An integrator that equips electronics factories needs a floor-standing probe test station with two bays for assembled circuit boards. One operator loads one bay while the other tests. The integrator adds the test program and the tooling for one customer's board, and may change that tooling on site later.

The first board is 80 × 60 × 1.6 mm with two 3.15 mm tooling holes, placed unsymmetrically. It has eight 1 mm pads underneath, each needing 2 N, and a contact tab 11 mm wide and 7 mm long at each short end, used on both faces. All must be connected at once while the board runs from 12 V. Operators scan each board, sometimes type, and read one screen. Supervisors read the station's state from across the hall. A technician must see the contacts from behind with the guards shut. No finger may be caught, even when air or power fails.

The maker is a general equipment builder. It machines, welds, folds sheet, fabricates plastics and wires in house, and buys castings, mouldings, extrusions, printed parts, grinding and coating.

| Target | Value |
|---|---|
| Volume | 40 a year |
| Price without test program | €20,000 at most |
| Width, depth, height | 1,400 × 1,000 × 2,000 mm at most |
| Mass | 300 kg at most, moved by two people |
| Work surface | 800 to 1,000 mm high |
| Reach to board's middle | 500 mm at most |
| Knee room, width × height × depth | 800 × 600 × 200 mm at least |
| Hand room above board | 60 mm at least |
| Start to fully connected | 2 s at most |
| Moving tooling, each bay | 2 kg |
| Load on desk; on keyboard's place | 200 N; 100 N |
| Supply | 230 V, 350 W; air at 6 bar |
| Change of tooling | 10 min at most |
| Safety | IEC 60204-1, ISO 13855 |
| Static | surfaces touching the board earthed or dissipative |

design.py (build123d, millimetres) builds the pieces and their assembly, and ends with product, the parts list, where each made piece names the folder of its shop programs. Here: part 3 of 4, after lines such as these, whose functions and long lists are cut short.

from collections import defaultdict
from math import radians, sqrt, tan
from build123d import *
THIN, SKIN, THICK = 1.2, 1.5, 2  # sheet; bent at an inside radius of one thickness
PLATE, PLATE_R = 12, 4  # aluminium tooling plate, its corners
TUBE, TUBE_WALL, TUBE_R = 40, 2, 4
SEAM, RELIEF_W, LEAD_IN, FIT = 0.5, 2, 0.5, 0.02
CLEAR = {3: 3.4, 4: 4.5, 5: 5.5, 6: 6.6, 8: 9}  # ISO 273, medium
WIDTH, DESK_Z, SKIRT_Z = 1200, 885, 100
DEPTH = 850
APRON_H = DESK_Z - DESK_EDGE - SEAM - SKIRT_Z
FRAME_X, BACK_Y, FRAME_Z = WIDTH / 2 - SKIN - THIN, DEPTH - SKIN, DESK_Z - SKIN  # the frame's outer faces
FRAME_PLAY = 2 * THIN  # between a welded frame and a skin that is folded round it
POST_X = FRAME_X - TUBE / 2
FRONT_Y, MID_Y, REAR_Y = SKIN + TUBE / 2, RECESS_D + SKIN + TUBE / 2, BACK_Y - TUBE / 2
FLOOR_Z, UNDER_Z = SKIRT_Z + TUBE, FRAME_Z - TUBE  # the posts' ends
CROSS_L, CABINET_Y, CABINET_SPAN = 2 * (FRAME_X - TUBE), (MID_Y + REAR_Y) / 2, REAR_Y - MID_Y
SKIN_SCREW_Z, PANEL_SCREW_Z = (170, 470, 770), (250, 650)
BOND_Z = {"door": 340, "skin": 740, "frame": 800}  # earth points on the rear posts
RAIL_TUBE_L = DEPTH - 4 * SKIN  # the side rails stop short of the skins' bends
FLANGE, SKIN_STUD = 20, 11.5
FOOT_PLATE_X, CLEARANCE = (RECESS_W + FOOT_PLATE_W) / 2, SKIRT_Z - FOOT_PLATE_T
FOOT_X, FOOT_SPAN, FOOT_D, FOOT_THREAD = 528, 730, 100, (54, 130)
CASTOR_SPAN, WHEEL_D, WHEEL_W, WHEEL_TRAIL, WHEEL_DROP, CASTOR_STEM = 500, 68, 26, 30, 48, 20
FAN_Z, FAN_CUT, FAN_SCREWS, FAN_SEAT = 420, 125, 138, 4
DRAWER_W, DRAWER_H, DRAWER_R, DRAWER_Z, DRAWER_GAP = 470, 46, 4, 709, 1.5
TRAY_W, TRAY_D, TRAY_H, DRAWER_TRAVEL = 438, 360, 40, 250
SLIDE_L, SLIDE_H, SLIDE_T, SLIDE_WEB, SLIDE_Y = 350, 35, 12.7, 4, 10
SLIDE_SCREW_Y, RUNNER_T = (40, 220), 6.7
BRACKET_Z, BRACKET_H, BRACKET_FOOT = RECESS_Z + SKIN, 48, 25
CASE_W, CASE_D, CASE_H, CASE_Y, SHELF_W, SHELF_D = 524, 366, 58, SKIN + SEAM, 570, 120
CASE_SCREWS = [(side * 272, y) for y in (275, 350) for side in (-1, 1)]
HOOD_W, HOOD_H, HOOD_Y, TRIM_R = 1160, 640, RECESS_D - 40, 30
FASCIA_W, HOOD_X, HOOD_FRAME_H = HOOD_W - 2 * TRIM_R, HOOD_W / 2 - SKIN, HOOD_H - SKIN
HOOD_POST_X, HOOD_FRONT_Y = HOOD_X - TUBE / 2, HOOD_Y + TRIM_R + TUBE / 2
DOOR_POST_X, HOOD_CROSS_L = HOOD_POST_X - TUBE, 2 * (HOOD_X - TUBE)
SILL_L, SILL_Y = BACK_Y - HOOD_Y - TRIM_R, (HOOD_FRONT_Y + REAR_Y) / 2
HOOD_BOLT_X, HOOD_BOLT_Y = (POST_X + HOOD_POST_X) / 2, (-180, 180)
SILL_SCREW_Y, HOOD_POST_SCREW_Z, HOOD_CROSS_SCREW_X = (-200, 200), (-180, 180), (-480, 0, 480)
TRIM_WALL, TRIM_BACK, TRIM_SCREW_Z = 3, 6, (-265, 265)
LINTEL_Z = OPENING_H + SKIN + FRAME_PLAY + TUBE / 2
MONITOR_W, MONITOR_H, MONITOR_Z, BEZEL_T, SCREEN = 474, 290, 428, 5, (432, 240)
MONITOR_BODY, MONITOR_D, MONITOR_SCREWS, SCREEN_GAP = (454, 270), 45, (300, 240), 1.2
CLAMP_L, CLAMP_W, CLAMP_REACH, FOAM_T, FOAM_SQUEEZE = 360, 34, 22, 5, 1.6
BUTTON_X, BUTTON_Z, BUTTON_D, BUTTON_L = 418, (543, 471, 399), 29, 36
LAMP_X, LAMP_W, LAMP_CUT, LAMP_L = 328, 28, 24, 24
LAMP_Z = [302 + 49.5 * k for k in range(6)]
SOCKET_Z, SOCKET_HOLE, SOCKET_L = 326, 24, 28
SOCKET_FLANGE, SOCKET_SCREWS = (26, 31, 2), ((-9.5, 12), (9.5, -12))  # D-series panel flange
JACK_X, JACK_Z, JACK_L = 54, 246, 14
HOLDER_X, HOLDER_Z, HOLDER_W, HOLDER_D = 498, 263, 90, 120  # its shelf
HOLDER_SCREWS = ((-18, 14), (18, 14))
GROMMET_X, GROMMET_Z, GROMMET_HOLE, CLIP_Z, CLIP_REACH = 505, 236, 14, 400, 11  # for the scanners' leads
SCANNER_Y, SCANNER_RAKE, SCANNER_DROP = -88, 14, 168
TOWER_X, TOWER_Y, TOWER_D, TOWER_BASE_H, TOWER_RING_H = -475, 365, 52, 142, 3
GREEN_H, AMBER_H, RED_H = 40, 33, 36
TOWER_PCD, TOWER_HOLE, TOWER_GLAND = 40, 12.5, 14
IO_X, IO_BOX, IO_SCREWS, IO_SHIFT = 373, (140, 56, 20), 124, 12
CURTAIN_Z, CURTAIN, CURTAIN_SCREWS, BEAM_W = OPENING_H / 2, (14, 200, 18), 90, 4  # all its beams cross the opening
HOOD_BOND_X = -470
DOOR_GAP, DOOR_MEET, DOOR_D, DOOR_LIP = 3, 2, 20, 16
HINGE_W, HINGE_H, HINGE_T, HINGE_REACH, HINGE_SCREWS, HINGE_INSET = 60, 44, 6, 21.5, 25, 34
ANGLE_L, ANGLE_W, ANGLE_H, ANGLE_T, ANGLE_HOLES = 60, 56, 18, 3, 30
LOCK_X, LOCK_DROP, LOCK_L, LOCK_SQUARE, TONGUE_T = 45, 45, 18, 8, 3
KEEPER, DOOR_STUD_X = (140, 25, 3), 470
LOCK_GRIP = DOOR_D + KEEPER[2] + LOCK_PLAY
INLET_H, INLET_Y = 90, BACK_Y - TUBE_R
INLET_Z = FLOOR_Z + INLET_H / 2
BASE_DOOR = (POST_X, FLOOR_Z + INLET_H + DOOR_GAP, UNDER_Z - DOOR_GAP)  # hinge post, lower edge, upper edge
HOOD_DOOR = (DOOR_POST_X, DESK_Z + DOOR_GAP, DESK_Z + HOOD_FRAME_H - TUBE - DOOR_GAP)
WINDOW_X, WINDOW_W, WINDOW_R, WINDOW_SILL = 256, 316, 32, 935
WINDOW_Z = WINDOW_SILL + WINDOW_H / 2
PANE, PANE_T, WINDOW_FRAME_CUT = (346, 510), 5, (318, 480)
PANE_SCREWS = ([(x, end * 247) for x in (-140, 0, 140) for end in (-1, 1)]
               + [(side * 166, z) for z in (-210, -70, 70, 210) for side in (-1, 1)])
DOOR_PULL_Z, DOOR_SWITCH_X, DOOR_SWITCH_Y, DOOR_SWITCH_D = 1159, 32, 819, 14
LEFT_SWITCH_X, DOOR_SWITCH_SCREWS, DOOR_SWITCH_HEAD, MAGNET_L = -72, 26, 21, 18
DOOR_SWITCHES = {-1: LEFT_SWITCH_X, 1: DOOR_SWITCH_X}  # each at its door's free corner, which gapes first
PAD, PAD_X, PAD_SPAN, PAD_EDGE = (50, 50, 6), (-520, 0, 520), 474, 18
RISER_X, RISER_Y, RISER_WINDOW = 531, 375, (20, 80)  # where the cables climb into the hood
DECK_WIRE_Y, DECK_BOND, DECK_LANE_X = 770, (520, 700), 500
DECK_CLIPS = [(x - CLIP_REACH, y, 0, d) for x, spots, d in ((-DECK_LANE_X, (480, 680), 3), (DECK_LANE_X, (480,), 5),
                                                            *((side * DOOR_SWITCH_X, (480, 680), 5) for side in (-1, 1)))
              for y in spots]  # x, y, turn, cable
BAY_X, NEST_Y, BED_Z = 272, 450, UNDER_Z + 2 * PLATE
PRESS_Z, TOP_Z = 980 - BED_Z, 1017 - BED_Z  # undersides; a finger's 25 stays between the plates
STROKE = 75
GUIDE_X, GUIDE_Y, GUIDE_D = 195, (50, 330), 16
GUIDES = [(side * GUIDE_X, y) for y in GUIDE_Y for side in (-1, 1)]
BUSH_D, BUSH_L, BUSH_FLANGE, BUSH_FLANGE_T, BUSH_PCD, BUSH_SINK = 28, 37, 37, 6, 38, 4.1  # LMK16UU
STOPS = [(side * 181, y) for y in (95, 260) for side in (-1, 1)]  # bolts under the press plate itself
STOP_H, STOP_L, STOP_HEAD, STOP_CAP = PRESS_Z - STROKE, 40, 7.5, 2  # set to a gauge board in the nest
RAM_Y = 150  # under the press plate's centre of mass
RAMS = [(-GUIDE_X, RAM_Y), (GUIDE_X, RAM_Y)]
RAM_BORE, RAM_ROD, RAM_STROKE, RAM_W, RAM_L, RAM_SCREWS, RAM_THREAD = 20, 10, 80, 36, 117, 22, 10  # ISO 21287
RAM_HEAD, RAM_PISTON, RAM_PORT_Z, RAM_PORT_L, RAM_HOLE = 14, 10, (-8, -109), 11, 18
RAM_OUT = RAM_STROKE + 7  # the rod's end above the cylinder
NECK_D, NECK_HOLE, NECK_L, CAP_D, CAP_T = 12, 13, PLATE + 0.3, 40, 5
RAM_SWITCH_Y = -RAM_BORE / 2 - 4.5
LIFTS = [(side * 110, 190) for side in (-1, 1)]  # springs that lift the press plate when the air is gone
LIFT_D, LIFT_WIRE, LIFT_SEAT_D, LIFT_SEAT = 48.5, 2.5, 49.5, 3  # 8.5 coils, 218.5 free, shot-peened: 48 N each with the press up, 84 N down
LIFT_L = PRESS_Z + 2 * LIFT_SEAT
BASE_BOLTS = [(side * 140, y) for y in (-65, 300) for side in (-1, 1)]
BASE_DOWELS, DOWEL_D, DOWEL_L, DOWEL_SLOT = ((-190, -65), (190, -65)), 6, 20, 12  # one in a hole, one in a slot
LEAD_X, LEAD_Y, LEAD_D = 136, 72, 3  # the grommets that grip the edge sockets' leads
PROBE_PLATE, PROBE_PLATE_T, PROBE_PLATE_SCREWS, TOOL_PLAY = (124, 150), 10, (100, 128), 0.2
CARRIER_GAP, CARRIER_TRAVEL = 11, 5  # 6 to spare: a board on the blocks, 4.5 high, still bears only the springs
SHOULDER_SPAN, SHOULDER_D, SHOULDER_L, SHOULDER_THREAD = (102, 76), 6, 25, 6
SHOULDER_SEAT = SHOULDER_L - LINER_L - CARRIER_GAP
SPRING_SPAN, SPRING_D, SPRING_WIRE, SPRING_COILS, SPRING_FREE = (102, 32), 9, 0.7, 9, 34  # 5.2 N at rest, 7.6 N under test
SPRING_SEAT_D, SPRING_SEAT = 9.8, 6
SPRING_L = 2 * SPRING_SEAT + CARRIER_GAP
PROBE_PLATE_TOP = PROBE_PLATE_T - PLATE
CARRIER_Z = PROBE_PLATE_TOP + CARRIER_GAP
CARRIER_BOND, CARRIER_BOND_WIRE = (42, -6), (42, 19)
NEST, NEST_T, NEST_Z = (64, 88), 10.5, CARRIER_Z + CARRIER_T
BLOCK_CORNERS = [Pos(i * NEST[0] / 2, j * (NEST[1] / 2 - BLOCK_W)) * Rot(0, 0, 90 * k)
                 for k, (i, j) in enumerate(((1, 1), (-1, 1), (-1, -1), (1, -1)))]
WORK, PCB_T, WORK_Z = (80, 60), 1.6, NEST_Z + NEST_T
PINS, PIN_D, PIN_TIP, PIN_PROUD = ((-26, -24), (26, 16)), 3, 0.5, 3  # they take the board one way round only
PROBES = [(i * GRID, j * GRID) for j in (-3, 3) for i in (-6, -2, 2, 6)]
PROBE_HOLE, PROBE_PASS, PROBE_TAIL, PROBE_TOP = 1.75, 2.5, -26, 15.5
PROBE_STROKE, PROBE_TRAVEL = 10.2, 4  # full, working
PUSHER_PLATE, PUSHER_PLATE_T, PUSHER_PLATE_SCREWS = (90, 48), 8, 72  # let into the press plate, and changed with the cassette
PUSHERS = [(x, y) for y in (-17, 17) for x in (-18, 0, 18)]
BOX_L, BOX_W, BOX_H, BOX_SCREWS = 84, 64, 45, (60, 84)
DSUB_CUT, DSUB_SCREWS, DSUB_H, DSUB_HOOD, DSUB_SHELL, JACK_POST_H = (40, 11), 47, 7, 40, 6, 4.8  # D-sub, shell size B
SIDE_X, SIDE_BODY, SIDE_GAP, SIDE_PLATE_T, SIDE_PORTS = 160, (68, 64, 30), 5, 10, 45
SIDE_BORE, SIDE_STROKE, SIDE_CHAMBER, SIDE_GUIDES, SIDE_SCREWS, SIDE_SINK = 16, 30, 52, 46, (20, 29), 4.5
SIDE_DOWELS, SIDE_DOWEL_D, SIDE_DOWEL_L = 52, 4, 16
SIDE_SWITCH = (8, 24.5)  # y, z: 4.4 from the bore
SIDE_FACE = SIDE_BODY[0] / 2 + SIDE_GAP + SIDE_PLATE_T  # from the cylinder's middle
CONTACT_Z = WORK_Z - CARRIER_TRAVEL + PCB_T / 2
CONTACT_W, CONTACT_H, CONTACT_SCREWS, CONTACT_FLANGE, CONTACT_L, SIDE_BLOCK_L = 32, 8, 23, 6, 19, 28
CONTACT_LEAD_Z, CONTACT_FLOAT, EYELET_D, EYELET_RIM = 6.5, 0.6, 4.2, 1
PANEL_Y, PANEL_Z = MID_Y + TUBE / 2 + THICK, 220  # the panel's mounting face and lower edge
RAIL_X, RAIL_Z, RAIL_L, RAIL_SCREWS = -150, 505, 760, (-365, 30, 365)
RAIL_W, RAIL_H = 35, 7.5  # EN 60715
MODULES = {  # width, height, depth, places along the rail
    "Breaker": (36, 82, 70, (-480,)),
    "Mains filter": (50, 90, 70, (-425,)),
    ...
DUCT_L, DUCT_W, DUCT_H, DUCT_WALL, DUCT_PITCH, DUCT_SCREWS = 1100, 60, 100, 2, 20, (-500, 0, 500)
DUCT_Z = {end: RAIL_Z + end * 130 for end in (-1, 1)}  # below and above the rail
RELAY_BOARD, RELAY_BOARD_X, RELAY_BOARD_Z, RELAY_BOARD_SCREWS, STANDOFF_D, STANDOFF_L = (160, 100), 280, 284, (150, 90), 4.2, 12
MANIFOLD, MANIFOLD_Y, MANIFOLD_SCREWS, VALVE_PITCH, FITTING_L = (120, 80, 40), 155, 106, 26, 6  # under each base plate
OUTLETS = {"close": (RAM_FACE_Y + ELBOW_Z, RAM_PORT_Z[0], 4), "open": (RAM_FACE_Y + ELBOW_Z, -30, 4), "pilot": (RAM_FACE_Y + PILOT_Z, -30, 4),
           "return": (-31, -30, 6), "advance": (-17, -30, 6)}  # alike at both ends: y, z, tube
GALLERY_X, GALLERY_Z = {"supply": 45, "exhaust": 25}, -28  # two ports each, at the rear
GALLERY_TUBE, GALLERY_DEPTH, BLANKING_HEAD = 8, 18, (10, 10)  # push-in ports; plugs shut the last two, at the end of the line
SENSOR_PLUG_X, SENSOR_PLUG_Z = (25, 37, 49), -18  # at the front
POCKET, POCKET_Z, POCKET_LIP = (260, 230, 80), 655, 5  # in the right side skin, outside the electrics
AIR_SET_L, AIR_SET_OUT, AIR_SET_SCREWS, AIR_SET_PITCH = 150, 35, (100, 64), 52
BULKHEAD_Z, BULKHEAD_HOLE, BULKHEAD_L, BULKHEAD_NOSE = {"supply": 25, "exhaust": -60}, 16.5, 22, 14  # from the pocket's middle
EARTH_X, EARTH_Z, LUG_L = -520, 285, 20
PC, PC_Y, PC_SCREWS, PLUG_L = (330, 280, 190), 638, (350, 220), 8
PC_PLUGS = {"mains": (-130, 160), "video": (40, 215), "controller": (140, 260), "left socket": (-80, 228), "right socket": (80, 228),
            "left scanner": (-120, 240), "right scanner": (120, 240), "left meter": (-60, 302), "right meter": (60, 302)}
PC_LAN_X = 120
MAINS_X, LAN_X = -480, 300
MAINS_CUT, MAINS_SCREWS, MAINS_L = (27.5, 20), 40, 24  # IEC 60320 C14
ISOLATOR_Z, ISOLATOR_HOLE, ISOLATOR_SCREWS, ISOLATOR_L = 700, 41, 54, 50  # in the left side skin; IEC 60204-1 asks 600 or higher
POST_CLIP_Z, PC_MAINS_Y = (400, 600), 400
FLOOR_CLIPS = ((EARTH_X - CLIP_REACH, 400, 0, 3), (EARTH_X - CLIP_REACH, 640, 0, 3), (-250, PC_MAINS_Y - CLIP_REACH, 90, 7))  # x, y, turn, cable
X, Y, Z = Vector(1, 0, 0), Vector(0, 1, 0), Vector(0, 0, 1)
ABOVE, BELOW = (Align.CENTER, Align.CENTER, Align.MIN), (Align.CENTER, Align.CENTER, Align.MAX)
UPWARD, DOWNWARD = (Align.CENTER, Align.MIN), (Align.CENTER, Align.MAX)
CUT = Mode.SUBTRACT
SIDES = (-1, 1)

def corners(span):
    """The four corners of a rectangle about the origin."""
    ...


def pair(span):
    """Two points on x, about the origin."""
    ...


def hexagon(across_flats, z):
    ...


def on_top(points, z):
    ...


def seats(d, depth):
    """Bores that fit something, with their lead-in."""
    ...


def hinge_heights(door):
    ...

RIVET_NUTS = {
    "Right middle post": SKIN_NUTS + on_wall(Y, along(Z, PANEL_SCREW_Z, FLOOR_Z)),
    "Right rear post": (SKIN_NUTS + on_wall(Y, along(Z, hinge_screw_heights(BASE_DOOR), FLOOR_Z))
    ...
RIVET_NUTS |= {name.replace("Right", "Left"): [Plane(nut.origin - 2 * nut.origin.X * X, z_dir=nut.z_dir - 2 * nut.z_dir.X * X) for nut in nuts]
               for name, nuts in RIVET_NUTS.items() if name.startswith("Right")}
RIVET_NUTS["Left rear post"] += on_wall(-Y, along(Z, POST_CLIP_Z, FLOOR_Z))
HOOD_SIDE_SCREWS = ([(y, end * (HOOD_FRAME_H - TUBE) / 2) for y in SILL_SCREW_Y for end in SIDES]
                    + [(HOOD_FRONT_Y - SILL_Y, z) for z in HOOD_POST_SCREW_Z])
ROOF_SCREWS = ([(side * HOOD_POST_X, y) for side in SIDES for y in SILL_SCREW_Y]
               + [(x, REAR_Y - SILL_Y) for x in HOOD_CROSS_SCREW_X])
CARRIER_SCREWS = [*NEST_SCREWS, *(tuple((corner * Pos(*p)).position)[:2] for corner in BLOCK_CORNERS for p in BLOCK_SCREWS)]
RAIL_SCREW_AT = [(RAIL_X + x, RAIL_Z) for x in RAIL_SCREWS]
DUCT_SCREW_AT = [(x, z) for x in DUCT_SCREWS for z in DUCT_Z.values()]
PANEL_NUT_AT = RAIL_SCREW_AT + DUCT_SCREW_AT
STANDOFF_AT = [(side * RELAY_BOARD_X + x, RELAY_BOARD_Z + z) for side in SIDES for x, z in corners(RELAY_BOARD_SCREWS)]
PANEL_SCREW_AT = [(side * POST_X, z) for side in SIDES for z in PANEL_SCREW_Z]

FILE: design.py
def make_wiring_duct():
    """Its fingers turn in at their tips and keep the leads without a lid."""
    with BuildPart() as duct:
        with BuildSketch(Plane.YZ), Locations((0, DUCT_H / 2)):
            Rectangle(DUCT_W, DUCT_H)
            Rectangle(DUCT_W - 2 * DUCT_WALL, DUCT_H - 2 * DUCT_WALL, mode=CUT)
            Rectangle(16, DUCT_H, align=UPWARD, mode=CUT)
        extrude(amount=DUCT_L / 2, both=True)
        with Locations((0, 0, 3 * DUCT_WALL)), GridLocations(DUCT_PITCH, 0, DUCT_L // DUCT_PITCH, 1):
            Box(DUCT_PITCH / 2, DUCT_W, DUCT_H, align=ABOVE, mode=CUT)
        with Locations([(x, 0) for x in DUCT_SCREWS]):
            Hole(CLEAR[4] / 2)
    return duct.part


def outlet(name, side):
    y, z, _ = OUTLETS[name]
    return Vector(side * (MANIFOLD[0] / 2 + FITTING_L), y, z)


def gallery_port(name, side):
    return Vector(side * GALLERY_X[name], MANIFOLD[1] / 2 + FITTING_L, GALLERY_Z)


def make_valve_manifold():
    """The origin is on the face that lies under the base plate."""
    with BuildPart() as manifold:
        Box(*MANIFOLD, align=BELOW)
        with Locations((0, 0, -MANIFOLD[2])), GridLocations(VALVE_PITCH, 0, 3, 1):
            Box(18, 76, 30, align=BELOW)
        with BuildSketch(Plane.XZ), Locations((0, -MANIFOLD[2] - 10)), Locations(pair(9)):  # the press's throttles
            Circle(3.5)
        extrude(amount=-MANIFOLD[1] / 2 - 12)
        for name, (*_, tube) in OUTLETS.items():
            with Locations([Plane(outlet(name, side), z_dir=X * side) for side in SIDES]):
                Cylinder(tube / 2 + 2.5, FITTING_L, align=BELOW)
        with Locations([Plane(gallery_port(name, side), z_dir=Y) for name in GALLERY_X for side in SIDES]):
            Cylinder(7, FITTING_L, align=BELOW)
            seats(GALLERY_TUBE, GALLERY_DEPTH)
        with BuildSketch(Plane.XZ):  # the plugs of the switches and of its own cable
            with Locations([(side * x, SENSOR_PLUG_Z) for side in SIDES for x in SENSOR_PLUG_X]):
                Circle(4.5)
            with Locations((0, GALLERY_Z)):
                Circle(10)
        extrude(amount=MANIFOLD[1] / 2 + PLUG_L)
        with Locations(pair(MANIFOLD_SCREWS)):
            Hole(CLEAR[4] / 2)
    return manifold.part


def make_blanking_plug():
    with BuildPart() as plug:
        Cylinder(GALLERY_TUBE / 2, GALLERY_DEPTH, align=BELOW)
        chamfer(plug.edges().sort_by(Axis.Z)[0], LEAD_IN)
        Cylinder(BLANKING_HEAD[0] / 2, BLANKING_HEAD[1], align=ABOVE)
    return plug.part


def make_air_set():
    """Shut-off, filter-regulator with its gauge, and dump valve, on one bracket. The works' hose plugs into the elbow at -x."""
    with BuildPart() as unit:
        Box(AIR_SET_SCREWS[0] + 20, AIR_SET_SCREWS[1] + 16, 3, align=ABOVE)
        Box(AIR_SET_SCREWS[0], 30, AIR_SET_OUT, align=ABOVE)
        with Locations((0, 0, AIR_SET_OUT)):
            with GridLocations(AIR_SET_PITCH, 0, 3, 1):
                Box(AIR_SET_L - 2 * AIR_SET_PITCH, 42, 42)
            with Locations((-AIR_SET_L / 2 - 9, 0)):
                Box(18, 18, 18)
                Cylinder(7, 28, align=ABOVE)
            Cylinder(19, 36, align=ABOVE)
        with Locations(Plane((0, 0, AIR_SET_OUT), x_dir=X, z_dir=Y)):
            Cylinder(15, 65, align=ABOVE)
            Cylinder(18, 100, align=BELOW)
            with Locations(pair(2 * AIR_SET_PITCH)):
                Cylinder(12, 26, align=ABOVE)
        fillet(unit.edges().sort_by(Axis.Y)[0], 12)
        with on_top(corners(AIR_SET_SCREWS), 3):
            Hole(CLEAR[4] / 2, 3)
    return unit.part


def make_air_inlet():
    with BuildPart() as bulkhead:
        extrude(hexagon(22, 0), 6)
        Cylinder(7.5, BULKHEAD_NOSE, align=ABOVE)
        Cylinder(16 / 2, BULKHEAD_L, align=BELOW)
        Hole(3)
    return bulkhead.part


def make_silencer():
    with BuildPart() as silencer:
        add(make_air_inlet())
        with Locations((0, 0, BULKHEAD_NOSE)):
            Cylinder(8, 32, align=ABOVE)
        fillet(silencer.edges().sort_by(Axis.Z)[-1], 2)
    return silencer.part


def make_mains_inlet():
    with BuildPart() as inlet:
        with BuildSketch():
            RectangleRounded(50, 23, 6)
        extrude(amount=3)
        with BuildSketch():
            RectangleRounded(MAINS_CUT[0] - 0.4, MAINS_CUT[1] - 0.4, 2)
        extrude(amount=-MAINS_L)
        with Locations((0, 0, -14)):
            Box(24, 16, 17, align=ABOVE, mode=CUT)
            with Locations((-7, -2), (0, 2), (7, -2)):
                Box(2, 4, 13, align=ABOVE)
        with Locations(pair(MAINS_SCREWS)):
            Hole(CLEAR[3] / 2)
    return inlet.part


def make_isolator():
    with BuildPart() as isolator:
        with BuildSketch():
            RectangleRounded(64, 64, 5)
        extrude(amount=3)
        Cylinder(ISOLATOR_HOLE / 2 - 0.5, ISOLATOR_L, align=BELOW)
        Cylinder(21, 12, align=ABOVE)
        with BuildSketch():
            SlotOverall(40, 10, rotation=90)
        extrude(amount=28)
        with Locations(pair(ISOLATOR_SCREWS)):
            Hole(CLEAR[3] / 2)
    return isolator.part


def make_computer():
    with BuildPart() as computer:
        Box(*PC, align=ABOVE)
        fillet(computer.edges().filter_by(Axis.Y).group_by(Axis.Z)[-1], 4)
        Box(PC_SCREWS[0] + 20, PC_SCREWS[1] + 30, 2, align=ABOVE)
        with Locations((-50, PC[1] / 2, PC[2] / 2)), GridLocations(14, 0, 13, 1):
            Box(6, 6, 130, mode=CUT)
        with BuildSketch(Plane.XZ), Locations((0, -FLOOR_Z - SKIN)), Locations(*PC_PLUGS.values()):
            RectangleRounded(22, 11, 2)
        extrude(amount=PC[1] / 2 + PLUG_L)
        with BuildSketch(Plane.XZ), Locations((PC_LAN_X, INLET_Z - FLOOR_Z - SKIN)):
            RectangleRounded(14, 11, 2)
        extrude(amount=-PC[1] / 2 - PLUG_L)
        with Locations(corners(PC_SCREWS)):
            Hole(CLEAR[5] / 2)
    return computer.part


def make_keyboard():
    with BuildPart() as keyboard:
        with BuildSketch():
            RectangleRounded(300, 120, 6)
        extrude(amount=14)
        with Locations((0, 0, 14)), GridLocations(19, 19, 15, 5):
            Box(16, 16, 4, align=ABOVE)
    return keyboard.part


# ================================================================ places, joins and order of assembly
FRONT = Rot(90, 0, 0)  # a panel's outer face toward the operator
REAR, OVER = Rot(0, 0, 180) * FRONT, Rot(180, 0, 0)
FLANK = {side: Rot(0, 0, 90 * side) * FRONT for side in SIDES}
TURNED = {-1: Rot(0, 0, 180), 1: Rot(0, 0, 0)}  # a right-hand piece on either side
HAND = {-1: "left", 1: "right"}
DOORS = {"base": BASE_DOOR, "hood": HOOD_DOOR}
CLIPS = {3: "Small cable clip", 4: "Cable clip", 5: "Medium cable clip", 7: "Large cable clip"}
places, bodies, joins, groups = defaultdict(list), defaultdict(list, frame=[]), [], []


class Unit:
    """What is put together on one bench, step by step."""

    def __init__(self, name):
        self.name, self.steps = name, []

    @staticmethod
    def copy(piece, at, body):
        places[piece].append(at)
        name = f"{piece}-{len(places[piece])}"
        bodies[body].append(name)
        return name

    def step(self, names, way, travel):
        """way: where it comes from, or a list of moves from its place outward."""
        how = {"path": [list(move) for move in way]} if isinstance(way, list) else {"from": [round(v, 4) for v in way], "travel": travel}
        self.steps.append({"put": list(names), **how})

    def fit(self, piece, spots, way=None, travel=60, body="frame", **held):
        """Copies of a piece, which come in along their own z unless a way is given. held: kind of join = what it joins."""
        spots = spots if isinstance(spots, list) else [spots]
        names = [self.copy(piece, at, body) for at in spots]
        self.step(names, Plane(spots[0]).z_dir if way is None else way, travel)
        joins.extend([name, other, kind] for kind, others in held.items() for other in others for name in names)
        return names

    def fit_whole(self, parts, at, way=None, travel=60):
        """The parts (piece, body) of one bought unit."""
        names = [self.copy(piece, at, body) for piece, body in parts]
        self.step(names, Plane(at).z_dir if way is None else way, travel)
        return names

    def set_rivet_nuts(self):
        """Into every tube that this bench has welded, wall by wall."""
        walls = defaultdict(list)
        for tube in [name for step in self.steps for name in step["put"]]:
            piece, _, number = tube.rpartition("-")
            for nut in RIVET_NUTS.get(piece, ()):
                at = places[piece][int(number) - 1] * Location(nut)
                name = self.copy("Rivet nut", at, "frame")
                joins.append([name, tube, "stake"])
                walls[tuple(round(v) for v in Plane(at).z_dir)].append(name)
        for way, names in walls.items():
            self.step(names, way, 15)

    def bond(self, at, screw, body="frame"):
        """An earth lug under a screw of its own, on a spot that is masked from the coat."""
        self.fit("Bonding lug", at, travel=20, body=body)
        self.fit(screw, at * Pos(0, 0, 1), travel=20, body=body)

    def clip(self, at, d, screw="Button screw M5x12"):
        self.fit(CLIPS[d], at, travel=20)
        self.fit(screw, at * Pos(0, 0, 2), travel=20)

    def mount(self, unit, way, travel=60):
        groups.append({"group": unit.name, "steps": unit.steps})
        self.step(["@" + unit.name], way, travel)


def on(face, points, z=0.0, turn=Rot(0, 0, 0)):
    return [face * Pos(x, y, z) * turn for x, y in points]


def lug_place(point, face, toward):
    return Location(Plane(point, x_dir=toward.cross(face), z_dir=face))


def post_lug(side, what):
    return lug_place((side * POST_X, REAR_Y - TUBE / 2, BOND_Z[what]), -Y, X * -side if what == "frame" else -Z)


def door_lug(side):
    return lug_place((side * DOOR_STUD_X, BACK_Y - SKIN_STUD, BASE_DOOR[1] + THIN), Z, -Y)


def skin_lug(side):
    return lug_place((side * (FRAME_X + THIN - SKIN_STUD), CABINET_Y, SKIRT_Z + APRON_H - THIN), -Z, Y)


DECK_LUG = lug_place((*DECK_BOND, UNDER_Z), -Z, Y)
HOOD_LUG = lug_place((HOOD_BOND_X, HOOD_FRONT_Y + TUBE / 2, DESK_Z + LINTEL_Z), Y, -X)
SKIN_FACE = {side: Pos(side * (FRAME_X + THIN), CABINET_Y, 0) * FLANK[side] for side in SIDES}
POCKET_BACK = SKIN_FACE[1] * Pos(0, POCKET_Z, -THIN - POCKET[2])
AIR_SET_AT = POCKET_BACK * Pos(0, BULKHEAD_Z["supply"], SKIN)

BULKHEADS = {name: POCKET_BACK * Pos(POCKET[0] / 2 - SKIN, z, SKIN + AIR_SET_OUT) * Rot(0, -90, 0) for name, z in BULKHEAD_Z.items()}


def earth_on_stud(unit, lug, at, sheet, t, body="frame"):
    unit.fit("Earth stud", at * Pos(0, 0, -t), -Plane(at).z_dir, body=body, press=sheet)
    for piece, z in ((lug, 0), ("Toothed washer", 1), ("Earth nut", 1.6)):
        unit.fit(piece, at * Pos(0, 0, z), travel=15, body=body)


def flanged(unit, piece, at, screws, flange_t, sheet_t=SKIN):
    unit.fit(piece, at)
    unit.fit("Button screw M3x8", on(at, screws, flange_t))
    unit.fit("Nut M3", on(at, screws, -sheet_t, OVER))


def build_base_frame(desk):
    posts, tops, bottoms, plates = defaultdict(list), [], [], []
    for side in SIDES:
        bottoms += desk.fit("Bottom rail", Pos(side * POST_X, DEPTH / 2, SKIRT_Z + TUBE / 2), X * side)
        if side < 0:
            low = desk.fit("Cross rail", [Pos(0, y, SKIRT_Z + TUBE / 2) for y in (MID_Y, REAR_Y)])
    joins.extend([a, b, "weld"] for a in low for b in bottoms)
    for side, bottom in zip(SIDES, bottoms):
        plates += desk.fit("Foot plate", Pos(side * FOOT_PLATE_X, DEPTH / 2, CLEARANCE) * TURNED[side], -Z, weld=[bottom, *low])
        desk.fit("Foot doubler", [Pos(side * FOOT_X, (DEPTH + end * FOOT_SPAN) / 2, SKIRT_Z) * TURNED[end] for end in SIDES], weld=plates[-1:])
        hand = HAND[side].title()
        row = desk.fit("Front post", Pos(side * POST_X, FRONT_Y, FLOOR_Z) * TURNED[side], weld=[bottom])
        for piece, y in (("middle post", MID_Y), ("rear post", REAR_Y)):
            row += desk.fit(f"{hand} {piece}", Pos(side * POST_X, y, FLOOR_Z), weld=[bottom])
        posts["rear"].append(row[-1])
        tops += desk.fit(f"{hand} top rail", Pos(side * POST_X, DEPTH / 2, UNDER_Z + TUBE / 2), weld=row)
    high = desk.fit("Cross rail", [Pos(0, y, UNDER_Z + TUBE / 2) for y in (FRONT_Y, MID_Y)], weld=tops)
    high += desk.fit("Rear rail", Pos(0, REAR_Y, UNDER_Z + TUBE / 2), weld=tops)
    for end, rail in zip(SIDES, high[1:]):
        desk.fit("Deck pad", [Pos(x, CABINET_Y + end * PAD_SPAN / 2, UNDER_Z) * TURNED[-end] for x in PAD_X], -Z, weld=[rail])
    desk.fit("Door keeper", Pos(0, BACK_Y - DOOR_D, UNDER_Z) * REAR, -Z, weld=high[2:])
    floor = Unit("floor")
    pan = floor.fit("Floor pan", Pos(0, CABINET_Y, FLOOR_Z), weld=low)
    nuts = [(x, PC_Y + y) for x, y in corners(PC_SCREWS)] + [clip[:2] for clip in FLOOR_CLIPS]
    floor.fit("Clinch nut M5", on(Pos(0, 0, FLOOR_Z), nuts, turn=OVER), press=pan)
    desk.mount(floor, [Z * 10, Y * 600])
    desk.fit("Inlet panel", Pos(0, INLET_Y, INLET_Z) * REAR, weld=[low[1], *posts["rear"]])
    desk.set_rivet_nuts()
    for side, bottom in zip(SIDES, bottoms):
        desk.fit("Tube plug", Pos(side * POST_X, (DEPTH + RAIL_TUBE_L) / 2, SKIRT_Z + TUBE / 2) * REAR, press=[bottom])
        for end in SIDES:
            castor = Pos(side * FOOT_X, (DEPTH + end * CASTOR_SPAN) / 2, CLEARANCE) * TURNED[-side]
            desk.fit_whole([("Castor fork", "frame"), ("Castor wheel", "frame")], castor, -Z)  # they swivel and roll for moving it
            foot, at = Unit(f"{HAND[side]} {'front' if end < 0 else 'rear'} foot"), Pos(side * FOOT_X, (DEPTH + end * FOOT_SPAN) / 2)
            foot.fit("Levelling foot", at)
            foot.fit("Lock nut M16", at * Pos(0, 0, CLEARANCE - 8))
            desk.mount(foot, -Z, 60)


def build_electrics(desk):
    unit, face = Unit("electrical panel"), Pos(0, PANEL_Y, 0) * FRONT
    standing = Rot(0, 180, 0)  # on the panel's rear face
    panel = unit.fit("Electrical panel", face * Pos(0, PANEL_Z, THICK))
    unit.fit("Standoff", on(face, STANDOFF_AT, THICK, standing), -Y, press=panel)
    unit.fit("Clinch nut M4", on(face, PANEL_NUT_AT, THICK), press=panel)
    earth_on_stud(unit, "Earth lug", face * Pos(EARTH_X, EARTH_Z) * standing, panel, THICK)
    rail = unit.fit("DIN rail", on(face, [(RAIL_X, RAIL_Z)], 0, standing))
    unit.fit("Button screw M4x6", on(face, RAIL_SCREW_AT, -1, standing))
    for name, (*_, spots) in MODULES.items():
        unit.fit(name, on(face, [(x, RAIL_Z) for x in spots], -RAIL_H, standing), snap=rail)
    unit.fit("Relay board", on(face, [(side * RELAY_BOARD_X, RELAY_BOARD_Z) for side in SIDES], THICK - STANDOFF_L, standing))
    unit.fit("Button screw M3x6", on(face, STANDOFF_AT, THICK - STANDOFF_L - PCB_T, standing))
    unit.fit("Wiring duct", on(face, [(0, z) for z in DUCT_Z.values()], 0, standing))
    unit.fit("Button screw M4x8", on(face, DUCT_SCREW_AT, -DUCT_WALL, standing), travel=DUCT_H + 10)
    desk.mount(unit, [Y * 60, X * (WIDTH + 20)])
    desk.fit("Button screw M5x12", on(face, PANEL_SCREW_AT, 0, standing))
    floor = Pos(0, PC_Y, FLOOR_Z + SKIN)
    desk.fit("Computer", floor, [Z * 120, Y * 400])
    desk.fit("Button screw M5x8", on(floor, corners(PC_SCREWS), 2))
    for x, y, turn, d in FLOOR_CLIPS:
        desk.clip(Pos(x, y, FLOOR_Z + SKIN) * Rot(0, 0, turn), d, "Button screw M5x8")
    for z in POST_CLIP_Z:
        desk.clip(Pos(-POST_X, REAR_Y - TUBE / 2, z) * FRONT, 7)
    flanged(desk, "Mains inlet", Pos(MAINS_X, INLET_Y, INLET_Z) * REAR, pair(MAINS_SCREWS), 3)
    flanged(desk, "Network socket", Pos(LAN_X, INLET_Y, INLET_Z) * REAR, SOCKET_SCREWS, SOCKET_FLANGE[2])


def build_front(desk):
    drawer, face = Unit("drawer"), Pos(0, 0, DRAWER_Z) * FRONT
    tray = drawer.fit("Drawer tray", Pos(0, THIN, DRAWER_Z - TRAY_H / 2), body="drawer")
    drawer_front = drawer.fit("Drawer front", face, body="drawer", weld=tray)  # TIG
    drawer.fit("Flush pull", face, body="drawer", snap=drawer_front)
    unit, face = Unit("apron"), Pos(0, 0, SKIRT_Z) * FRONT
    apron = unit.fit("Apron", face)
    lining = unit.fit("Knee lining", face * Pos(0, 0, -SKIN), Y, 260, weld=apron)  # TIG, stitched
    back, shelf = Unit("knee panel"), Pos(0, 0, BRACKET_Z)
    panel = back.fit("Knee panel", Pos(0, MID_Y - TUBE / 2 - THIN, SKIRT_Z) * FRONT, weld=lining)
    back.fit("Clinch nut M4", on(shelf, CASE_SCREWS, -THIN, OVER), press=panel)
    unit.mount(back, Y)
    slides = {side: Pos(side * (TRAY_W / 2 + SLIDE_T), SLIDE_Y, DRAWER_Z) for side in SIDES}
    unit.fit("Slide bracket", [at * Pos(0, SLIDE_L / 2, BRACKET_Z - DRAWER_Z) * TURNED[side] for side, at in slides.items()],
             weld=lining + panel)  # spots
    unit.fit("Band", face * Pos(0, APRON_H), glue=apron)  # on foam tape, which takes up its growth and is left undrawn
    for side, at in slides.items():
        hand = HAND[side].title()
        unit.fit_whole([(f"{hand} slide channel", "frame"), (f"{hand} slide runner", "drawer")], at, Z, 130)
        unit.fit("Button screw M4x6", [at * Pos(side * THICK, y) * FLANK[side] for y in SLIDE_SCREW_Y])
    unit.mount(drawer, -Y, TRAY_D + 10)
    for side, at in slides.items():
        unit.fit("Button screw M4x6", [at * Pos(-side * (SLIDE_T + THIN), y) * FLANK[-side] for y in SLIDE_SCREW_Y], body="drawer")
    unit.fit("Keyboard", Pos(0, 100, DRAWER_Z - TRAY_H / 2 + THIN), travel=130, body="drawer", rests=tray)
    unit.fit("Drawer case", shelf * Pos(0, CASE_Y, CASE_H), travel=160)
    unit.fit("Button screw M4x6", on(shelf, CASE_SCREWS, THIN))
    desk.mount(unit, -Y, CASE_D + 10)
    for side in SIDES:
        desk.fit("Button screw M5x12", [Pos(side * WIDTH / 2, MID_Y, z) * FLANK[side] for z in SKIN_SCREW_Z])


def build_air_pocket(unit, skin):
    """The air is shut off, set, drained and let out here, outside the cabinet and without a key."""
    pan = Unit("air pocket")
    pocket = pan.fit("Air pocket", POCKET_BACK, weld=skin)  # TIG
    pan.fit("Clinch nut M4", on(AIR_SET_AT, corners(AIR_SET_SCREWS), -SKIN, OVER), press=pocket)
    unit.mount(pan, -X)
    unit.fit("Panel grommet", POCKET_BACK * Pos(AIR_SET_PITCH, POCKET[1] / 2, SKIN + AIR_SET_OUT) * Rot(-90, 0, 0), travel=15, snap=pocket)
    for piece, at in zip(("Air inlet", "Silencer"), BULKHEADS.values()):
        unit.fit(piece, at, [Y * -30, X * POCKET[2]])
        unit.fit("Bulkhead nut", at * Pos(0, 0, -SKIN) * OVER)
    unit.fit("Air service unit", AIR_SET_AT, travel=POCKET[2] + 10)
    unit.fit("Button screw M4x8", on(AIR_SET_AT, corners(AIR_SET_SCREWS), 3), travel=POCKET[2] + 10)


def build_deck(desk):
    deck = desk.fit("Deck", Pos(0, CABINET_Y, UNDER_Z))
    desk.fit("Cap screw M6x20", on(Pos(0, CABINET_Y, UNDER_Z + PLATE), [(x, end * PAD_SPAN / 2) for x in PAD_X for end in SIDES]))
    desk.bond(DECK_LUG, "Button screw M5x12")
    for x, y, turn, d in DECK_CLIPS:
        desk.clip(Pos(x, y, UNDER_Z) * Rot(0, 0, turn) * OVER, d)
    desk.fit("Cable entry", on(Pos(0, RISER_Y, UNDER_Z + PLATE), pair(2 * RISER_X)), press=deck)
    desk.fit("Deck grommet", on(Pos(0, DECK_WIRE_Y, UNDER_Z + PLATE), pair(2 * DOOR_SWITCH_X)), snap=deck)
    for side in SIDES:
        desk.fit("Dowel", on(Pos(side * BAY_X, NEST_Y, UNDER_Z), BASE_DOWELS), press=deck)
        for what in BOND_Z:
            desk.bond(post_lug(side, what), "Button screw M5x12")
        build_door(desk, "base", side)
    desk.fit("Desk top", Pos(0, (DEPTH + FRAME_PLAY) / 2, DESK_Z), travel=90)


def close_sides(desk):
    """Once the cables and tubes are laid."""
    for side, face in SKIN_FACE.items():
        unit = Unit(f"{HAND[side]} side skin")
        skin, fan = unit.fit(unit.name.capitalize(), face * Pos(0, SKIRT_Z)), face * Pos(0, FAN_Z)
        unit.fit("Clinch nut M4", on(fan, corners((FAN_SCREWS, FAN_SCREWS)), -THIN, OVER), press=skin)
        earth_on_stud(unit, "Bonding lug", skin_lug(side), skin, THIN)
        if side < 0:
            flanged(unit, "Isolator", face * Pos(0, ISOLATOR_Z), pair(ISOLATOR_SCREWS), 3, THIN)
        else:
            build_air_pocket(unit, skin)
        unit.fit("Filter fan", fan)  # the left one draws in, the right one blows out
        unit.fit("Button screw M4x8", on(fan, corners((FAN_SCREWS, FAN_SCREWS)), FAN_SEAT))
        desk.mount(unit, X * side, POCKET[2] + 20)
        desk.fit("Button screw M5x12", on(face, [(side * CABINET_SPAN / 2, z) for z in SKIN_SCREW_Z]))


def build_fixture(desk, bay):
    """A cassette for each kind of board: it goes in from the front, and has four screws and one plug."""
    hand, bed = HAND[bay], Pos(bay * BAY_X, NEST_Y, BED_Z)
    cassette, floating = Unit(f"{hand} cassette"), f"{hand} carrier"
    plate = cassette.fit("Probe plate", bed * Pos(0, 0, PROBE_PLATE_TOP))
    cassette.fit("Carrier bush", on(bed, corners(SHOULDER_SPAN), -PLATE), -Z, press=plate)
    cassette.fit("Board sensor", bed, -Z)
    for k, at in enumerate(on(bed, PROBES), 1):
        barrel, _ = cassette.fit_whole([("Probe barrel", "frame"), ("Probe plunger", f"{hand} probe {k}")], at)
        joins.append([barrel, *plate, "press"])
    cassette.fit("Carrier spring", on(bed, corners(SPRING_SPAN), PROBE_PLATE_TOP - SPRING_SEAT))
    carrier = Unit(floating)
    table = carrier.fit("Carrier", bed * Pos(0, 0, CARRIER_Z), body=floating)
    carrier.fit("Locating pin", on(bed, PINS, CARRIER_Z), body=floating, press=table)
    nest = carrier.fit("Nest", bed * Pos(0, 0, NEST_Z), body=floating)
    carrier.fit("Nest block", [bed * Pos(0, 0, NEST_Z) * corner for corner in BLOCK_CORNERS], body=floating)
    carrier.fit("Sunk screw M3x20", on(bed, CARRIER_SCREWS, CARRIER_Z, OVER), body=floating)
    carrier.bond(bed * Pos(*CARRIER_BOND, NEST_Z), "Button screw M5x8", floating)
    cassette.mount(carrier, Z, 40)
    cassette.fit("Shoulder screw", on(bed, corners(SHOULDER_SPAN), CARRIER_Z + SHOULDER_SEAT, OVER), body=floating)
    box, floor = Unit(f"{hand} fixture box"), bed * Pos(0, 0, -PLATE - BOX_H)
    box.fit("Fixture box", floor)
    box.fit("Fixture socket", floor * Pos(0, 0, SKIN))
    box.fit("Jack post", on(floor, pair(DSUB_SCREWS), 0, OVER))
    cassette.mount(box, -Z)
    cassette.fit("Button screw M4x10", on(bed, corners(BOX_SCREWS), -PLATE - SKIN, OVER))
    desk.mount(cassette, [Z * 64, Y * -80, Z * 22, Y * -250])
    desk.fit("Cap screw M5x20", on(bed, corners(PROBE_PLATE_SCREWS), PROBE_PLATE_TOP), travel=200)
    desk.fit("Fixture plug", floor * Pos(0, 0, -JACK_POST_H) * OVER)
    desk.fit("Cap screw M3x6", on(floor, pair(DSUB_SCREWS), -JACK_POST_H - 3, OVER))
    desk.fit("Tested board", bed * Pos(0, 0, WORK_Z), [Z * 30, Y * -250], body=floating, rests=nest)


def slide_name(bay, side):
    return f"{HAND[bay]} {'outer' if side == bay else 'inner'} side slide"


def ram_ports(bed, side):
    """The fittings of a press cylinder, turned toward the nest: the one that closes the press, and the one that opens it."""
    return [bed * Location(Plane((side * GUIDE_X, RAM_Y + RAM_W / 2, z - PLATE), X * -side, Y)) for z in RAM_PORT_Z]


def slide_ports(bed, side):
    """The speed controllers of a side slide: return, advance."""
    return [bed * Pos(side * (SIDE_X + x), 0, SIDE_BODY[2]) * Rot(0, 0, 90 + 45 * side) for x, _ in pair(SIDE_PORTS)]


def switch_places(bed, side):
    """Side slide out, side slide home, and press up (left cylinder) or down (right); the lead leaves along x."""
    piston_z = -PLATE - RAM_HEAD - RAM_PISTON / 2 - STROKE * (side > 0)
    return [*(bed * Location(Plane((side * (SIDE_X + end * SIDE_STROKE / 2), *SIDE_SWITCH), Z, X * side)) for end in SIDES),
            bed * Location(Plane((side * GUIDE_X, RAM_Y + RAM_SWITCH_Y, piston_z), -Y, -Z))]


def build_press(desk, bay):
    """Its screws are set with medium thread locker. It goes in through the hood's doorway as one unit, piped and wired to its own manifold."""
    hand, bed = HAND[bay], Pos(bay * BAY_X, NEST_Y, BED_Z)
    press, moving = Unit(f"{hand} press unit"), f"{hand} press"
    base = press.fit("Base plate", bed)
    press.fit("Lead grommet", on(bed * Pos(0, LEAD_Y), pair(2 * LEAD_X)), snap=base)
    for side, ram in zip(SIDES, on(bed, RAMS)):
        unit, (*slide_switches, ram_switch) = Unit(f"{hand} press's {HAND[side]} cylinder"), switch_places(bed, side)
        barrel = unit.fit_whole([("Press cylinder", "frame"), ("Press piston", moving)], ram * Pos(0, 0, -PLATE))[:1]
        for piece, at in zip(("Port elbow", "Pilot check valve"), ram_ports(bed, side)):
            unit.fit(piece, at)
        unit.fit("Cylinder switch", ram_switch, travel=RAM_L, clamp=barrel)
        press.mount(unit, -Z, 100)
        press.fit("Cap screw M5x20", on(ram, corners((RAM_SCREWS, RAM_SCREWS))))
        slide, at = slide_name(bay, side), bed * Pos(side * SIDE_X, 0) * TURNED[side]
        unit, face = Unit(slide), at * Pos(-SIDE_FACE, 0, CONTACT_Z)
        barrel = unit.fit_whole([("Side cylinder", "frame"), ("Side piston", slide)], at)[:1]
        for switch in slide_switches:
            unit.fit("Cylinder switch", switch, travel=SIDE_BODY[0], clamp=barrel)
        unit.fit("Side block", face, X * -side, body=slide)
        unit.fit_whole([("Socket mount", slide), ("Edge socket", f"{slide} float")], face * Pos(-SIDE_BLOCK_L, 0), X * -side)
        unit.fit("Cap screw M3x40", on(face * FLANK[-1], pair(CONTACT_SCREWS), SIDE_BLOCK_L + CONTACT_FLANGE), body=slide)
        press.fit("Slide dowel", on(at, pair(SIDE_DOWELS), -PLATE), press=base)
        press.mount(unit, Z, 100)
        press.fit("Cap screw M4x35", on(at, corners(SIDE_SCREWS), SIDE_BODY[2] - SIDE_SINK))
        press.fit("Speed controller", slide_ports(bed, side))
    manifold = bed * Pos(0, MANIFOLD_Y, -PLATE)
    valves = press.fit("Valve manifold", manifold, -Z)
    press.fit("Cap screw M4x50", on(manifold, pair(MANIFOLD_SCREWS), -MANIFOLD[2], OVER))
    if bay < 0:
        press.fit("Blanking plug", [manifold * Pos(gallery_port(name, bay)) * REAR for name in GALLERY_X], press=valves)
    press.fit("Pull rod", on(bed, RAMS, RAM_OUT - PLATE), body=moving)
    for k, at in enumerate(on(bed, STOPS), 1):
        stop = Unit(f"{hand} stop {k}")
        stop.fit("Stop bolt", at * Pos(0, 0, STOP_H - STOP_HEAD))
        stop.fit("Lock nut M8", at, -Z)
        press.mount(stop, Z)
    press.fit("Guide post", on(bed, GUIDES, TOP_Z / 2))
    press.fit("Sunk screw M6x20", on(bed, GUIDES, -PLATE, OVER))
    press.fit("Lift spring", on(bed, LIFTS, -LIFT_SEAT))
    platen = Unit(f"{hand} platen")
    platen.fit("Press plate", bed * Pos(0, 0, PRESS_Z), body=moving)
    bushings = on(bed, GUIDES, PRESS_Z + PLATE)
    platen.fit("Ball bushing", bushings, body=moving)
    platen.fit("Cap screw M4x12", [at * Rot(0, 0, angle) * Pos(BUSH_PCD / 2, 0, BUSH_FLANGE_T - BUSH_SINK)
                                   for at in bushings for angle in range(45, 360, 90)], body=moving)
    press.mount(platen, Z, 70)
    press.fit("Rod cap", on(bed, RAMS, PRESS_Z + NECK_L + CAP_T), body=moving)
    press.fit("Sunk screw M6x16", on(bed, RAMS, PRESS_Z + NECK_L + CAP_T), body=moving)
    press.fit("Top plate", bed * Pos(0, 0, TOP_Z))
    press.fit("Sunk screw M6x20", on(bed, GUIDES, TOP_Z + PLATE))
    pusher = Unit(f"{hand} pusher")
    pusher.fit("Pusher plate", bed * Pos(0, 0, PRESS_Z), body=moving)
    pusher.fit("Push rod", on(bed, PUSHERS, PRESS_Z), -Z, body=moving)
    press.mount(pusher, [Z * -20, Y * -150])
    press.fit("Sunk screw M4x12", on(bed, pair(PUSHER_PLATE_SCREWS), PRESS_Z + PLATE), body=moving)
    desk.mount(press, [Z * 165, X * -10 * bay, Y * 560])
    desk.fit("Cap screw M8x25", on(bed, BASE_BOLTS), travel=200)


def build_fascia(hood):
    unit, face = Unit("fascia"), Pos(0, HOOD_Y, DESK_Z) * FRONT
    fascia = unit.fit("Fascia", face)
    holder_screws = [(side * HOLDER_X + x, HOLDER_Z + z) for side in SIDES for x, z in HOLDER_SCREWS]
    unit.fit("Clinch nut M4", on(face, holder_screws, -SKIN, OVER), press=fascia)
    monitor, clamp_z = face * Pos(0, MONITOR_Z), -MONITOR_D - THICK
    joins.append([*unit.fit_whole([("Monitor", "frame"), ("Screen", "frame")], monitor), "glue"])  # its glass comes bonded
    toes = [(0, end * (MONITOR_SCREWS[1] / 2 + CLAMP_REACH - THICK / 2)) for end in SIDES]
    unit.fit("Foam strip", on(monitor, toes, -SKIN, OVER), glue=fascia)
    unit.fit("Monitor clamp", [monitor * TURNED[end] * Pos(0, MONITOR_SCREWS[1] / 2, clamp_z) * Rot(0, 180, 0) for end in SIDES])
    unit.fit("Button screw M4x8", on(monitor, corners(MONITOR_SCREWS), clamp_z, OVER))
    for piece, z in zip(("Selector switch", "Stop button", "Start button"), BUTTON_Z):
        unit.fit(piece, on(face * Pos(0, z), pair(2 * BUTTON_X)))
        unit.fit("Panel nut", on(face * Pos(0, z), pair(2 * BUTTON_X), -SKIN, OVER))
    unit.fit("Square lamp", on(face, [(side * LAMP_X, z) for side in SIDES for z in LAMP_Z]), snap=fascia)
    for side, piece in zip(SIDES, ("Network socket", "USB socket")):
        flanged(unit, piece, face * Pos(side * BUTTON_X, SOCKET_Z), SOCKET_SCREWS, SOCKET_FLANGE[2])
    unit.fit("Panel grommet", on(face * Pos(0, GROMMET_Z), pair(2 * GROMMET_X)), snap=fascia)
    unit.fit("Wrist-strap jack", on(face * Pos(0, JACK_Z), pair(2 * JACK_X)))
    unit.fit("Thin nut M6", on(face * Pos(0, JACK_Z), pair(2 * JACK_X), -SKIN, OVER))
    unit.fit("Scanner holder", on(Pos(0, HOOD_Y, DESK_Z + HOLDER_Z), pair(2 * HOLDER_X)), -Y)
    unit.fit("Button screw M4x6", on(face, holder_screws, SKIN))
    hood.mount(unit, -Y, 90)


def build_roof(hood):
    unit, top = Unit("roof"), Pos(0, SILL_Y, DESK_Z + HOOD_H)
    unit.fit("Roof", top)
    foot, z, tiers = top * Pos(TOWER_X, TOWER_Y - SILL_Y), 0, []
    for piece, height in (("Tower pole", TOWER_BASE_H), ("Green tier", GREEN_H), ("Tower ring", TOWER_RING_H),
                          ("Amber tier", AMBER_H), ("Tower ring", TOWER_RING_H), ("Red tier", RED_H), ("Tower cap", TOWER_RING_H)):
        tiers.append(unit.copy(piece, foot * Pos(0, 0, z), "frame"))
        z += height
    unit.step(tiers, Z, 20)
    unit.fit("Button screw M4x6", [foot * Rot(0, 0, angle) * Pos(TOWER_PCD / 2, 0, -SKIN) * OVER for angle in (0, 120, 240)])
    hood.mount(unit, Z, 40)
    hood.fit("Button screw M5x12", on(top, ROOF_SCREWS + [(x, HOOD_FRONT_Y - SILL_Y) for x in HOOD_CROSS_SCREW_X]))


def build_hood(desk):
    hood, deck_level = Unit("hood"), Pos(0, 0, DESK_Z)
    middle, top = HOOD_FRAME_H / 2, HOOD_FRAME_H - TUBE / 2
    lintel = hood.fit("Lintel", deck_level * Pos(0, HOOD_FRONT_Y, LINTEL_Z))
    rails, door_posts = [], []
    for side in SIDES:
        flank = deck_level * Pos(side * HOOD_POST_X, 0)
        post = hood.fit(f"{HAND[side].title()} hood post", flank * Pos(0, HOOD_FRONT_Y, middle), X * side, weld=lintel)
        sill = hood.fit("Hood sill", flank * Pos(0, SILL_Y, TUBE / 2) * TURNED[side], -Z, weld=post)
        rails += hood.fit("Hood side rail", flank * Pos(0, SILL_Y, top) * TURNED[side], weld=post)
        door_posts += hood.fit("Door post", deck_level * Pos(side * DOOR_POST_X, REAR_Y), Y, weld=sill)
    hood.fit("Hood front rail", deck_level * Pos(0, HOOD_FRONT_Y, top), weld=rails)
    rear = hood.fit("Hood rear rail", deck_level * Pos(0, REAR_Y, top), weld=rails + door_posts)
    hood.fit("Door keeper", deck_level * Pos(0, BACK_Y - DOOR_D, HOOD_FRAME_H - TUBE) * REAR, -Z, weld=rear)
    hood.set_rivet_nuts()
    hood.bond(HOOD_LUG, "Button screw M5x12")
    for block in on(deck_level * Pos(0, HOOD_FRONT_Y), pair(2 * IO_X), LINTEL_Z + TUBE / 2):
        hood.fit("IO block", block)
        hood.fit("Button screw M5x16", on(block, pair(IO_SCREWS), 4))
    build_fascia(hood)
    for side in SIDES:
        post, trim = deck_level * Pos(side * HOOD_POST_X, HOOD_FRONT_Y, middle), deck_level * Pos(side * FASCIA_W / 2, HOOD_Y + TRIM_R, middle)
        hood.fit("Corner trim", trim * Rot(0, 90 - 90 * side, 0), X * side)
        hood.fit("Button screw M5x8", on(trim * Pos(0, -TRIM_R / 2) * FLANK[-side], [(0, z) for z in TRIM_SCREW_Z], SKIN), travel=20)
        hood.fit("Button screw M5x8", on(post * REAR, [(0, z) for z in HOOD_POST_SCREW_Z], TUBE_WALL - TUBE / 2))
        curtain = post * FLANK[-side] * Pos(0, CURTAIN_Z - middle, TUBE / 2) * TURNED[side]
        hood.fit("Light curtain", curtain, [Y * 8, X * -60 * side])  # sender and receiver have the same housing
        hood.fit("Button screw M5x12", on(curtain * Rot(0, 0, 90), pair(CURTAIN_SCREWS), THICK))
        hood.clip(post * REAR * Pos(0, CLIP_Z - middle, TUBE / 2) * TURNED[side], 4)
    desk.mount(hood, Z, 200)
    desk.fit("Button screw M5x16", on(deck_level, [(side * HOOD_BOLT_X, SILL_Y + y) for side in SIDES for y in HOOD_BOLT_Y], TUBE_WALL))


def door_switch_place(side):
    return Pos(DOOR_SWITCHES[side], DOOR_SWITCH_Y, DESK_Z)


def close_hood(desk):
    deck_level, middle = Pos(0, 0, DESK_Z), HOOD_FRAME_H / 2
    for side in SIDES:
        desk.fit("Door switch", door_switch_place(side))
        desk.fit("Button screw M5x12", on(door_switch_place(side), pair(DOOR_SWITCH_SCREWS), 1))
        build_door(desk, "hood", side)
    for side in SIDES:
        face = deck_level * Location(Plane((side * (HOOD_X + THIN), SILL_Y, middle), Y, X * side))
        desk.fit("Hood side", face)
        desk.fit("Button screw M5x12", on(face, HOOD_SIDE_SCREWS))
    build_roof(desk)
    for k, side in enumerate(SIDES, 1):
        desk.fit("Scanner", deck_level * Pos(side * HOLDER_X, HOOD_Y + SCANNER_Y, HOLDER_Z), [Z * 15, Y * -200], rests=[f"Scanner holder-{k}"])


def hinge_place(door, side, z):
    return Pos(side * (door[0] - HINGE_REACH), BACK_Y, z) * REAR * TURNED[-side]


def lock_place(door, side):
    return Pos(side * LOCK_X, BACK_Y, door[2] - LOCK_DROP) * REAR


def build_door(desk, level, side):
    door, name = DOORS[level], f"{HAND[side]} {level} door"
    unit, lock, turning = Unit(name), lock_place(door, side), f"{name} lock"
    pan = unit.fit(name.capitalize(), Pos(0, BACK_Y, door[1]) * REAR, body=name)
    for end, z in zip(SIDES, hinge_heights(door)):
        angle, face = Unit(f"{name} {'lower' if end < 0 else 'upper'} angle"), Pos(side * (door[0] - 2 * HINGE_REACH), BACK_Y - THIN, z) * REAR
        plate = angle.fit("Hinge angle", face * Pos(side * ANGLE_HOLES / 2, 0) * TURNED[end], body=name, weld=pan)  # spots
        angle.fit("Clinch nut M5", on(face, [(0, y) for y, _ in pair(HINGE_SCREWS)], -ANGLE_T, OVER), body=name, press=plate)
        unit.mount(angle, -Y)
    if level == "hood":
        window = Pos(side * WINDOW_X, BACK_Y, WINDOW_Z) * REAR
        screws = on(window, PANE_SCREWS)
        unit.fit("Pane", window * Pos(0, 0, -THIN), -Y, body=name)
        surround = Unit(f"{name} window frame")
        frame = surround.fit("Window frame", window * Pos(0, 0, -THIN - PANE_T), body=name)
        surround.fit("Clinch nut M4", [at * Pos(0, 0, -THIN - PANE_T - THICK) * OVER for at in screws], body=name, press=frame)
        unit.mount(surround, -Y)
        head = (door_switch_place(side) * Pos(0, 0, DOOR_SWITCH_HEAD)).position
        magnet = Pos(head.X, BACK_Y, head.Z) * REAR
        unit.fit("Button screw M4x12", screws, body=name)
        unit.fit("Button screw M4x8", magnet, body=name)
        unit.fit("Door magnet", magnet * Pos(0, 0, -THIN), -Y, body=name)
        if side < 0:
            unit.fit("Flush pull", Pos(-LOCK_X, BACK_Y, DOOR_PULL_Z) * REAR * Rot(0, 0, 90), body=name, snap=pan)
    unit.fit_whole([("Lock housing", name), ("Lock spindle", turning)], lock)
    unit.fit("Panel nut", lock * Pos(0, 0, -THIN) * OVER, body=name)
    hinges = [hinge_place(door, side, z) for z in hinge_heights(door)]
    for at in hinges:
        unit.fit_whole([("Frame leaf", "frame"), ("Door leaf", name)], at)
        unit.fit("Sunk screw M5x12", on(at, [(-HINGE_REACH, y) for y, _ in pair(HINGE_SCREWS)], HINGE_T), body=name)
    desk.mount(unit, Y, 60)
    desk.fit("Sunk screw M5x16", [at * Pos(HINGE_REACH, y, HINGE_T) for at in hinges for y, _ in pair(HINGE_SCREWS)])
    from_inside = [Y * -30, Z * -60, X * side * WIDTH]
    desk.fit("Lock tongue", lock * Pos(0, 0, -LOCK_GRIP), from_inside, body=turning)
    desk.fit("Button screw M6x10", lock * Pos(0, 0, -LOCK_GRIP - TONGUE_T) * OVER, from_inside, body=turning)


def build_station():
    desk = Unit("desk")
    build_base_frame(desk)
    build_electrics(desk)
    build_deck(desk)
    build_hood(desk)
    for bay in SIDES:
        build_press(desk, bay)
        build_fixture(desk, bay)
    close_sides(desk)
    build_front(desk)
    close_hood(desk)
    return groups + desk.steps

# ================================================================ motion
def motion():
    joints, stops, followers, springs, drives = [], [], [], [], []

    def joint(name, kind, at, axis, ends, parent="frame", **more):
        """ends: the value at each end of the range, with the two copies that meet there."""
        joints.append({"name": name, "type": kind, "on": parent, "moves": name, "at": list(at), "axis": list(axis),
                       "range": sorted(ends), **more})
        stops.extend({"joint": name, "at": value, "between": between} for value, between in ends.items())

    for b, bay in enumerate(SIDES):
        bed = Vector(bay * BAY_X, NEST_Y, BED_Z)
        press, carrier = f"{HAND[bay]} press", f"{HAND[bay]} carrier"

        def first(piece):
            return f"{piece}-{b * len(places[piece]) // 2 + 1}"

        ram = [first("Press cylinder"), first("Press piston")]
        joint(press, "slide", bed + (*GUIDES[0], PRESS_Z), -Z, {0: ram, STROKE: [first("Press plate"), first("Stop bolt")]})
        joint(carrier, "slide", bed + (*corners(SHOULDER_SPAN)[0], CARRIER_Z), -Z,
              {0: [first("Shoulder screw"), first("Carrier bush")], CARRIER_GAP: [first("Carrier"), first("Probe plate")]})
        followers.append({"joint": carrier, "between": [first("Tested board"), first("Push rod")], "toward": -1})
        for k, (x, y) in enumerate(PROBES, 1):  # each plunger has its spring inside its barrel
            name, probe = f"{HAND[bay]} probe {k}", [f"Probe {part}-{b * len(PROBES) + k}" for part in ("plunger", "barrel")]
            joint(name, "slide", bed + (x, y, PROBE_TOP), -Z, {0: probe, PROBE_STROKE: probe})
            followers.append({"joint": name, "between": [probe[0], first("Tested board")], "toward": -1})
        for k, (x, y) in enumerate(corners(SPRING_SPAN), 4 * b + 1):
            seat = bed + (x, y, PROBE_PLATE_TOP - SPRING_SEAT)
            springs.append({"copy": f"Carrier spring-{k}", "from": ["frame", list(seat)], "to": [carrier, list(seat + Z * SPRING_L)]})
        for k, (x, y) in enumerate(LIFTS, 2 * b + 1):
            seat = bed + (x, y, -LIFT_SEAT)
            springs.append({"copy": f"Lift spring-{k}", "from": ["frame", list(seat)], "to": [press, list(seat + Z * LIFT_L)]})
        # Two cylinders of 20 bore and 10 rod pull on one valve and one throttle: 236 N at 0.5 MPa, 283 N at 0.6.
        # For a brake, the valve's closed centre shuts both lines, and a pilot check valve in each lower port keeps the plate from sinking.
        # When the air is dumped, the upper chambers bleed through their throttle and a check valve into the supply gallery:
        # the press pulls no more, and its springs lift it, the last part only as air leaks in below the pistons.
        drives.append({"joint": press, "by": ram, "rated": 235, "peak": 280, "speed": 80, "brake": True})
        for k, side in enumerate(SIDES, 2 * b + 1):
            unit = [f"Side cylinder-{k}", f"Side piston-{k}"]
            joint(slide_name(bay, side), "slide", bed + (side * SIDE_X, 0, SIDE_BODY[2] / 2), X * -side,
                  {0: unit, SIDE_STROKE: unit}, after={press: STROKE})  # the controller's interlock
            drives.append({"joint": slide_name(bay, side), "by": unit, "rated": 100, "peak": 120, "speed": 100})
            name, socket = f"{slide_name(bay, side)} float", [f"Edge socket-{k}", f"Socket mount-{k}"]
            joint(name, "slide", places["Edge socket"][k - 1].position, Z, {0: socket, 2 * CONTACT_FLOAT: socket}, slide_name(bay, side))
            followers.append({"joint": name, "between": [socket[0], first("Tested board")], "pushed": True})
    slide = ["Left slide runner-1", "Left slide channel-1"]
    joint("drawer", "slide", (-TRAY_W / 2, SLIDE_Y + SLIDE_L / 2, DRAWER_Z), -Y, {0: slide, DRAWER_TRAVEL: slide}, holds_by=slide)
    for k, (level, side) in enumerate([(level, side) for level in DOORS for side in SIDES], 1):
        door, name = DOORS[level], f"{HAND[side]} {level} door"
        keeper, lock = f"Door keeper-{(k + 1) // 2}", [f"Lock spindle-{k}", f"Lock housing-{k}"]
        pin = (hinge_place(door, side, hinge_heights(door)[0]) * Pos(0, 0, HINGE_T)).position
        joint(name, "hinge", pin, Z * -side, {0: [f"{name.capitalize()}-1", keeper], 180: [f"Door leaf-{2 * k}", f"Frame leaf-{2 * k}"]},
              after={f"{name} lock": 90}, holds_by=[f"Lock tongue-{k}", keeper])
        joint(f"{name} lock", "hinge", lock_place(door, side).position, Y, {0: lock, 90: lock}, name, holds_by=lock)
    return {"joints": joints, "stops": stops, "followers": followers, "springs": springs, "drives": drives}


# ================================================================ cables and air tubes
MAINS, EARTH, CONTROL, SIGNAL, AIR = "black rubber", "green plastic", "#203a8c plastic", "grey plastic", "#7fb8e0 plastic"
BUTTON_POLES = ((-4.5, -1.5, 1.5, 4.5), (-4.5, -1.5, 1.5, 4.5), (-4, 4))  # selector and stop button have two contacts each


def lead(d, finish, start, *moves, body="frame"):
    """A cable along straight runs, with bends of 3.5 d. A move is a point, or a dict of the coordinates that change."""
    points = [Vector(start)]
    for move in moves:
        points.append(Vector(*(move.get(axis, was) for axis, was in zip("xyz", points[-1]))) if isinstance(move, dict) else Vector(move))
    ways = [(b - a).normalized() for a, b in zip(points, points[1:])]
    through = [(points[0], ways[0])]
    for corner, before, after in zip(points[1:], ways, ways[1:]):
        setback = 3.5 * d * tan(radians(before.get_angle(after)) / 2)
        through += [(corner - before * setback, before), (corner + after * setback, after)]
    through.append((points[-1], ways[-1]))
    return {"d": d, "finish": finish, "through": [[body if k < 3 else "frame", list(p), list(way)] for k, (p, way) in enumerate(through)]}


def terminal(module, end, slot, out, k=0):
    """On a module's upper (end 1) or lower (end -1) face: in line with a duct's slot, counted from its middle, and out from the rail."""
    _, height, _, spots = MODULES[module]
    return Vector((round(spots[k] / DUCT_PITCH) + slot) * DUCT_PITCH, PANEL_Y + RAIL_H + out, RAIL_Z + end * height / 2)


def across(z, end):
    """Up or down to a height, over to the end's place, and into it."""
    return {"z": z}, (end.X, end.Y, z), end
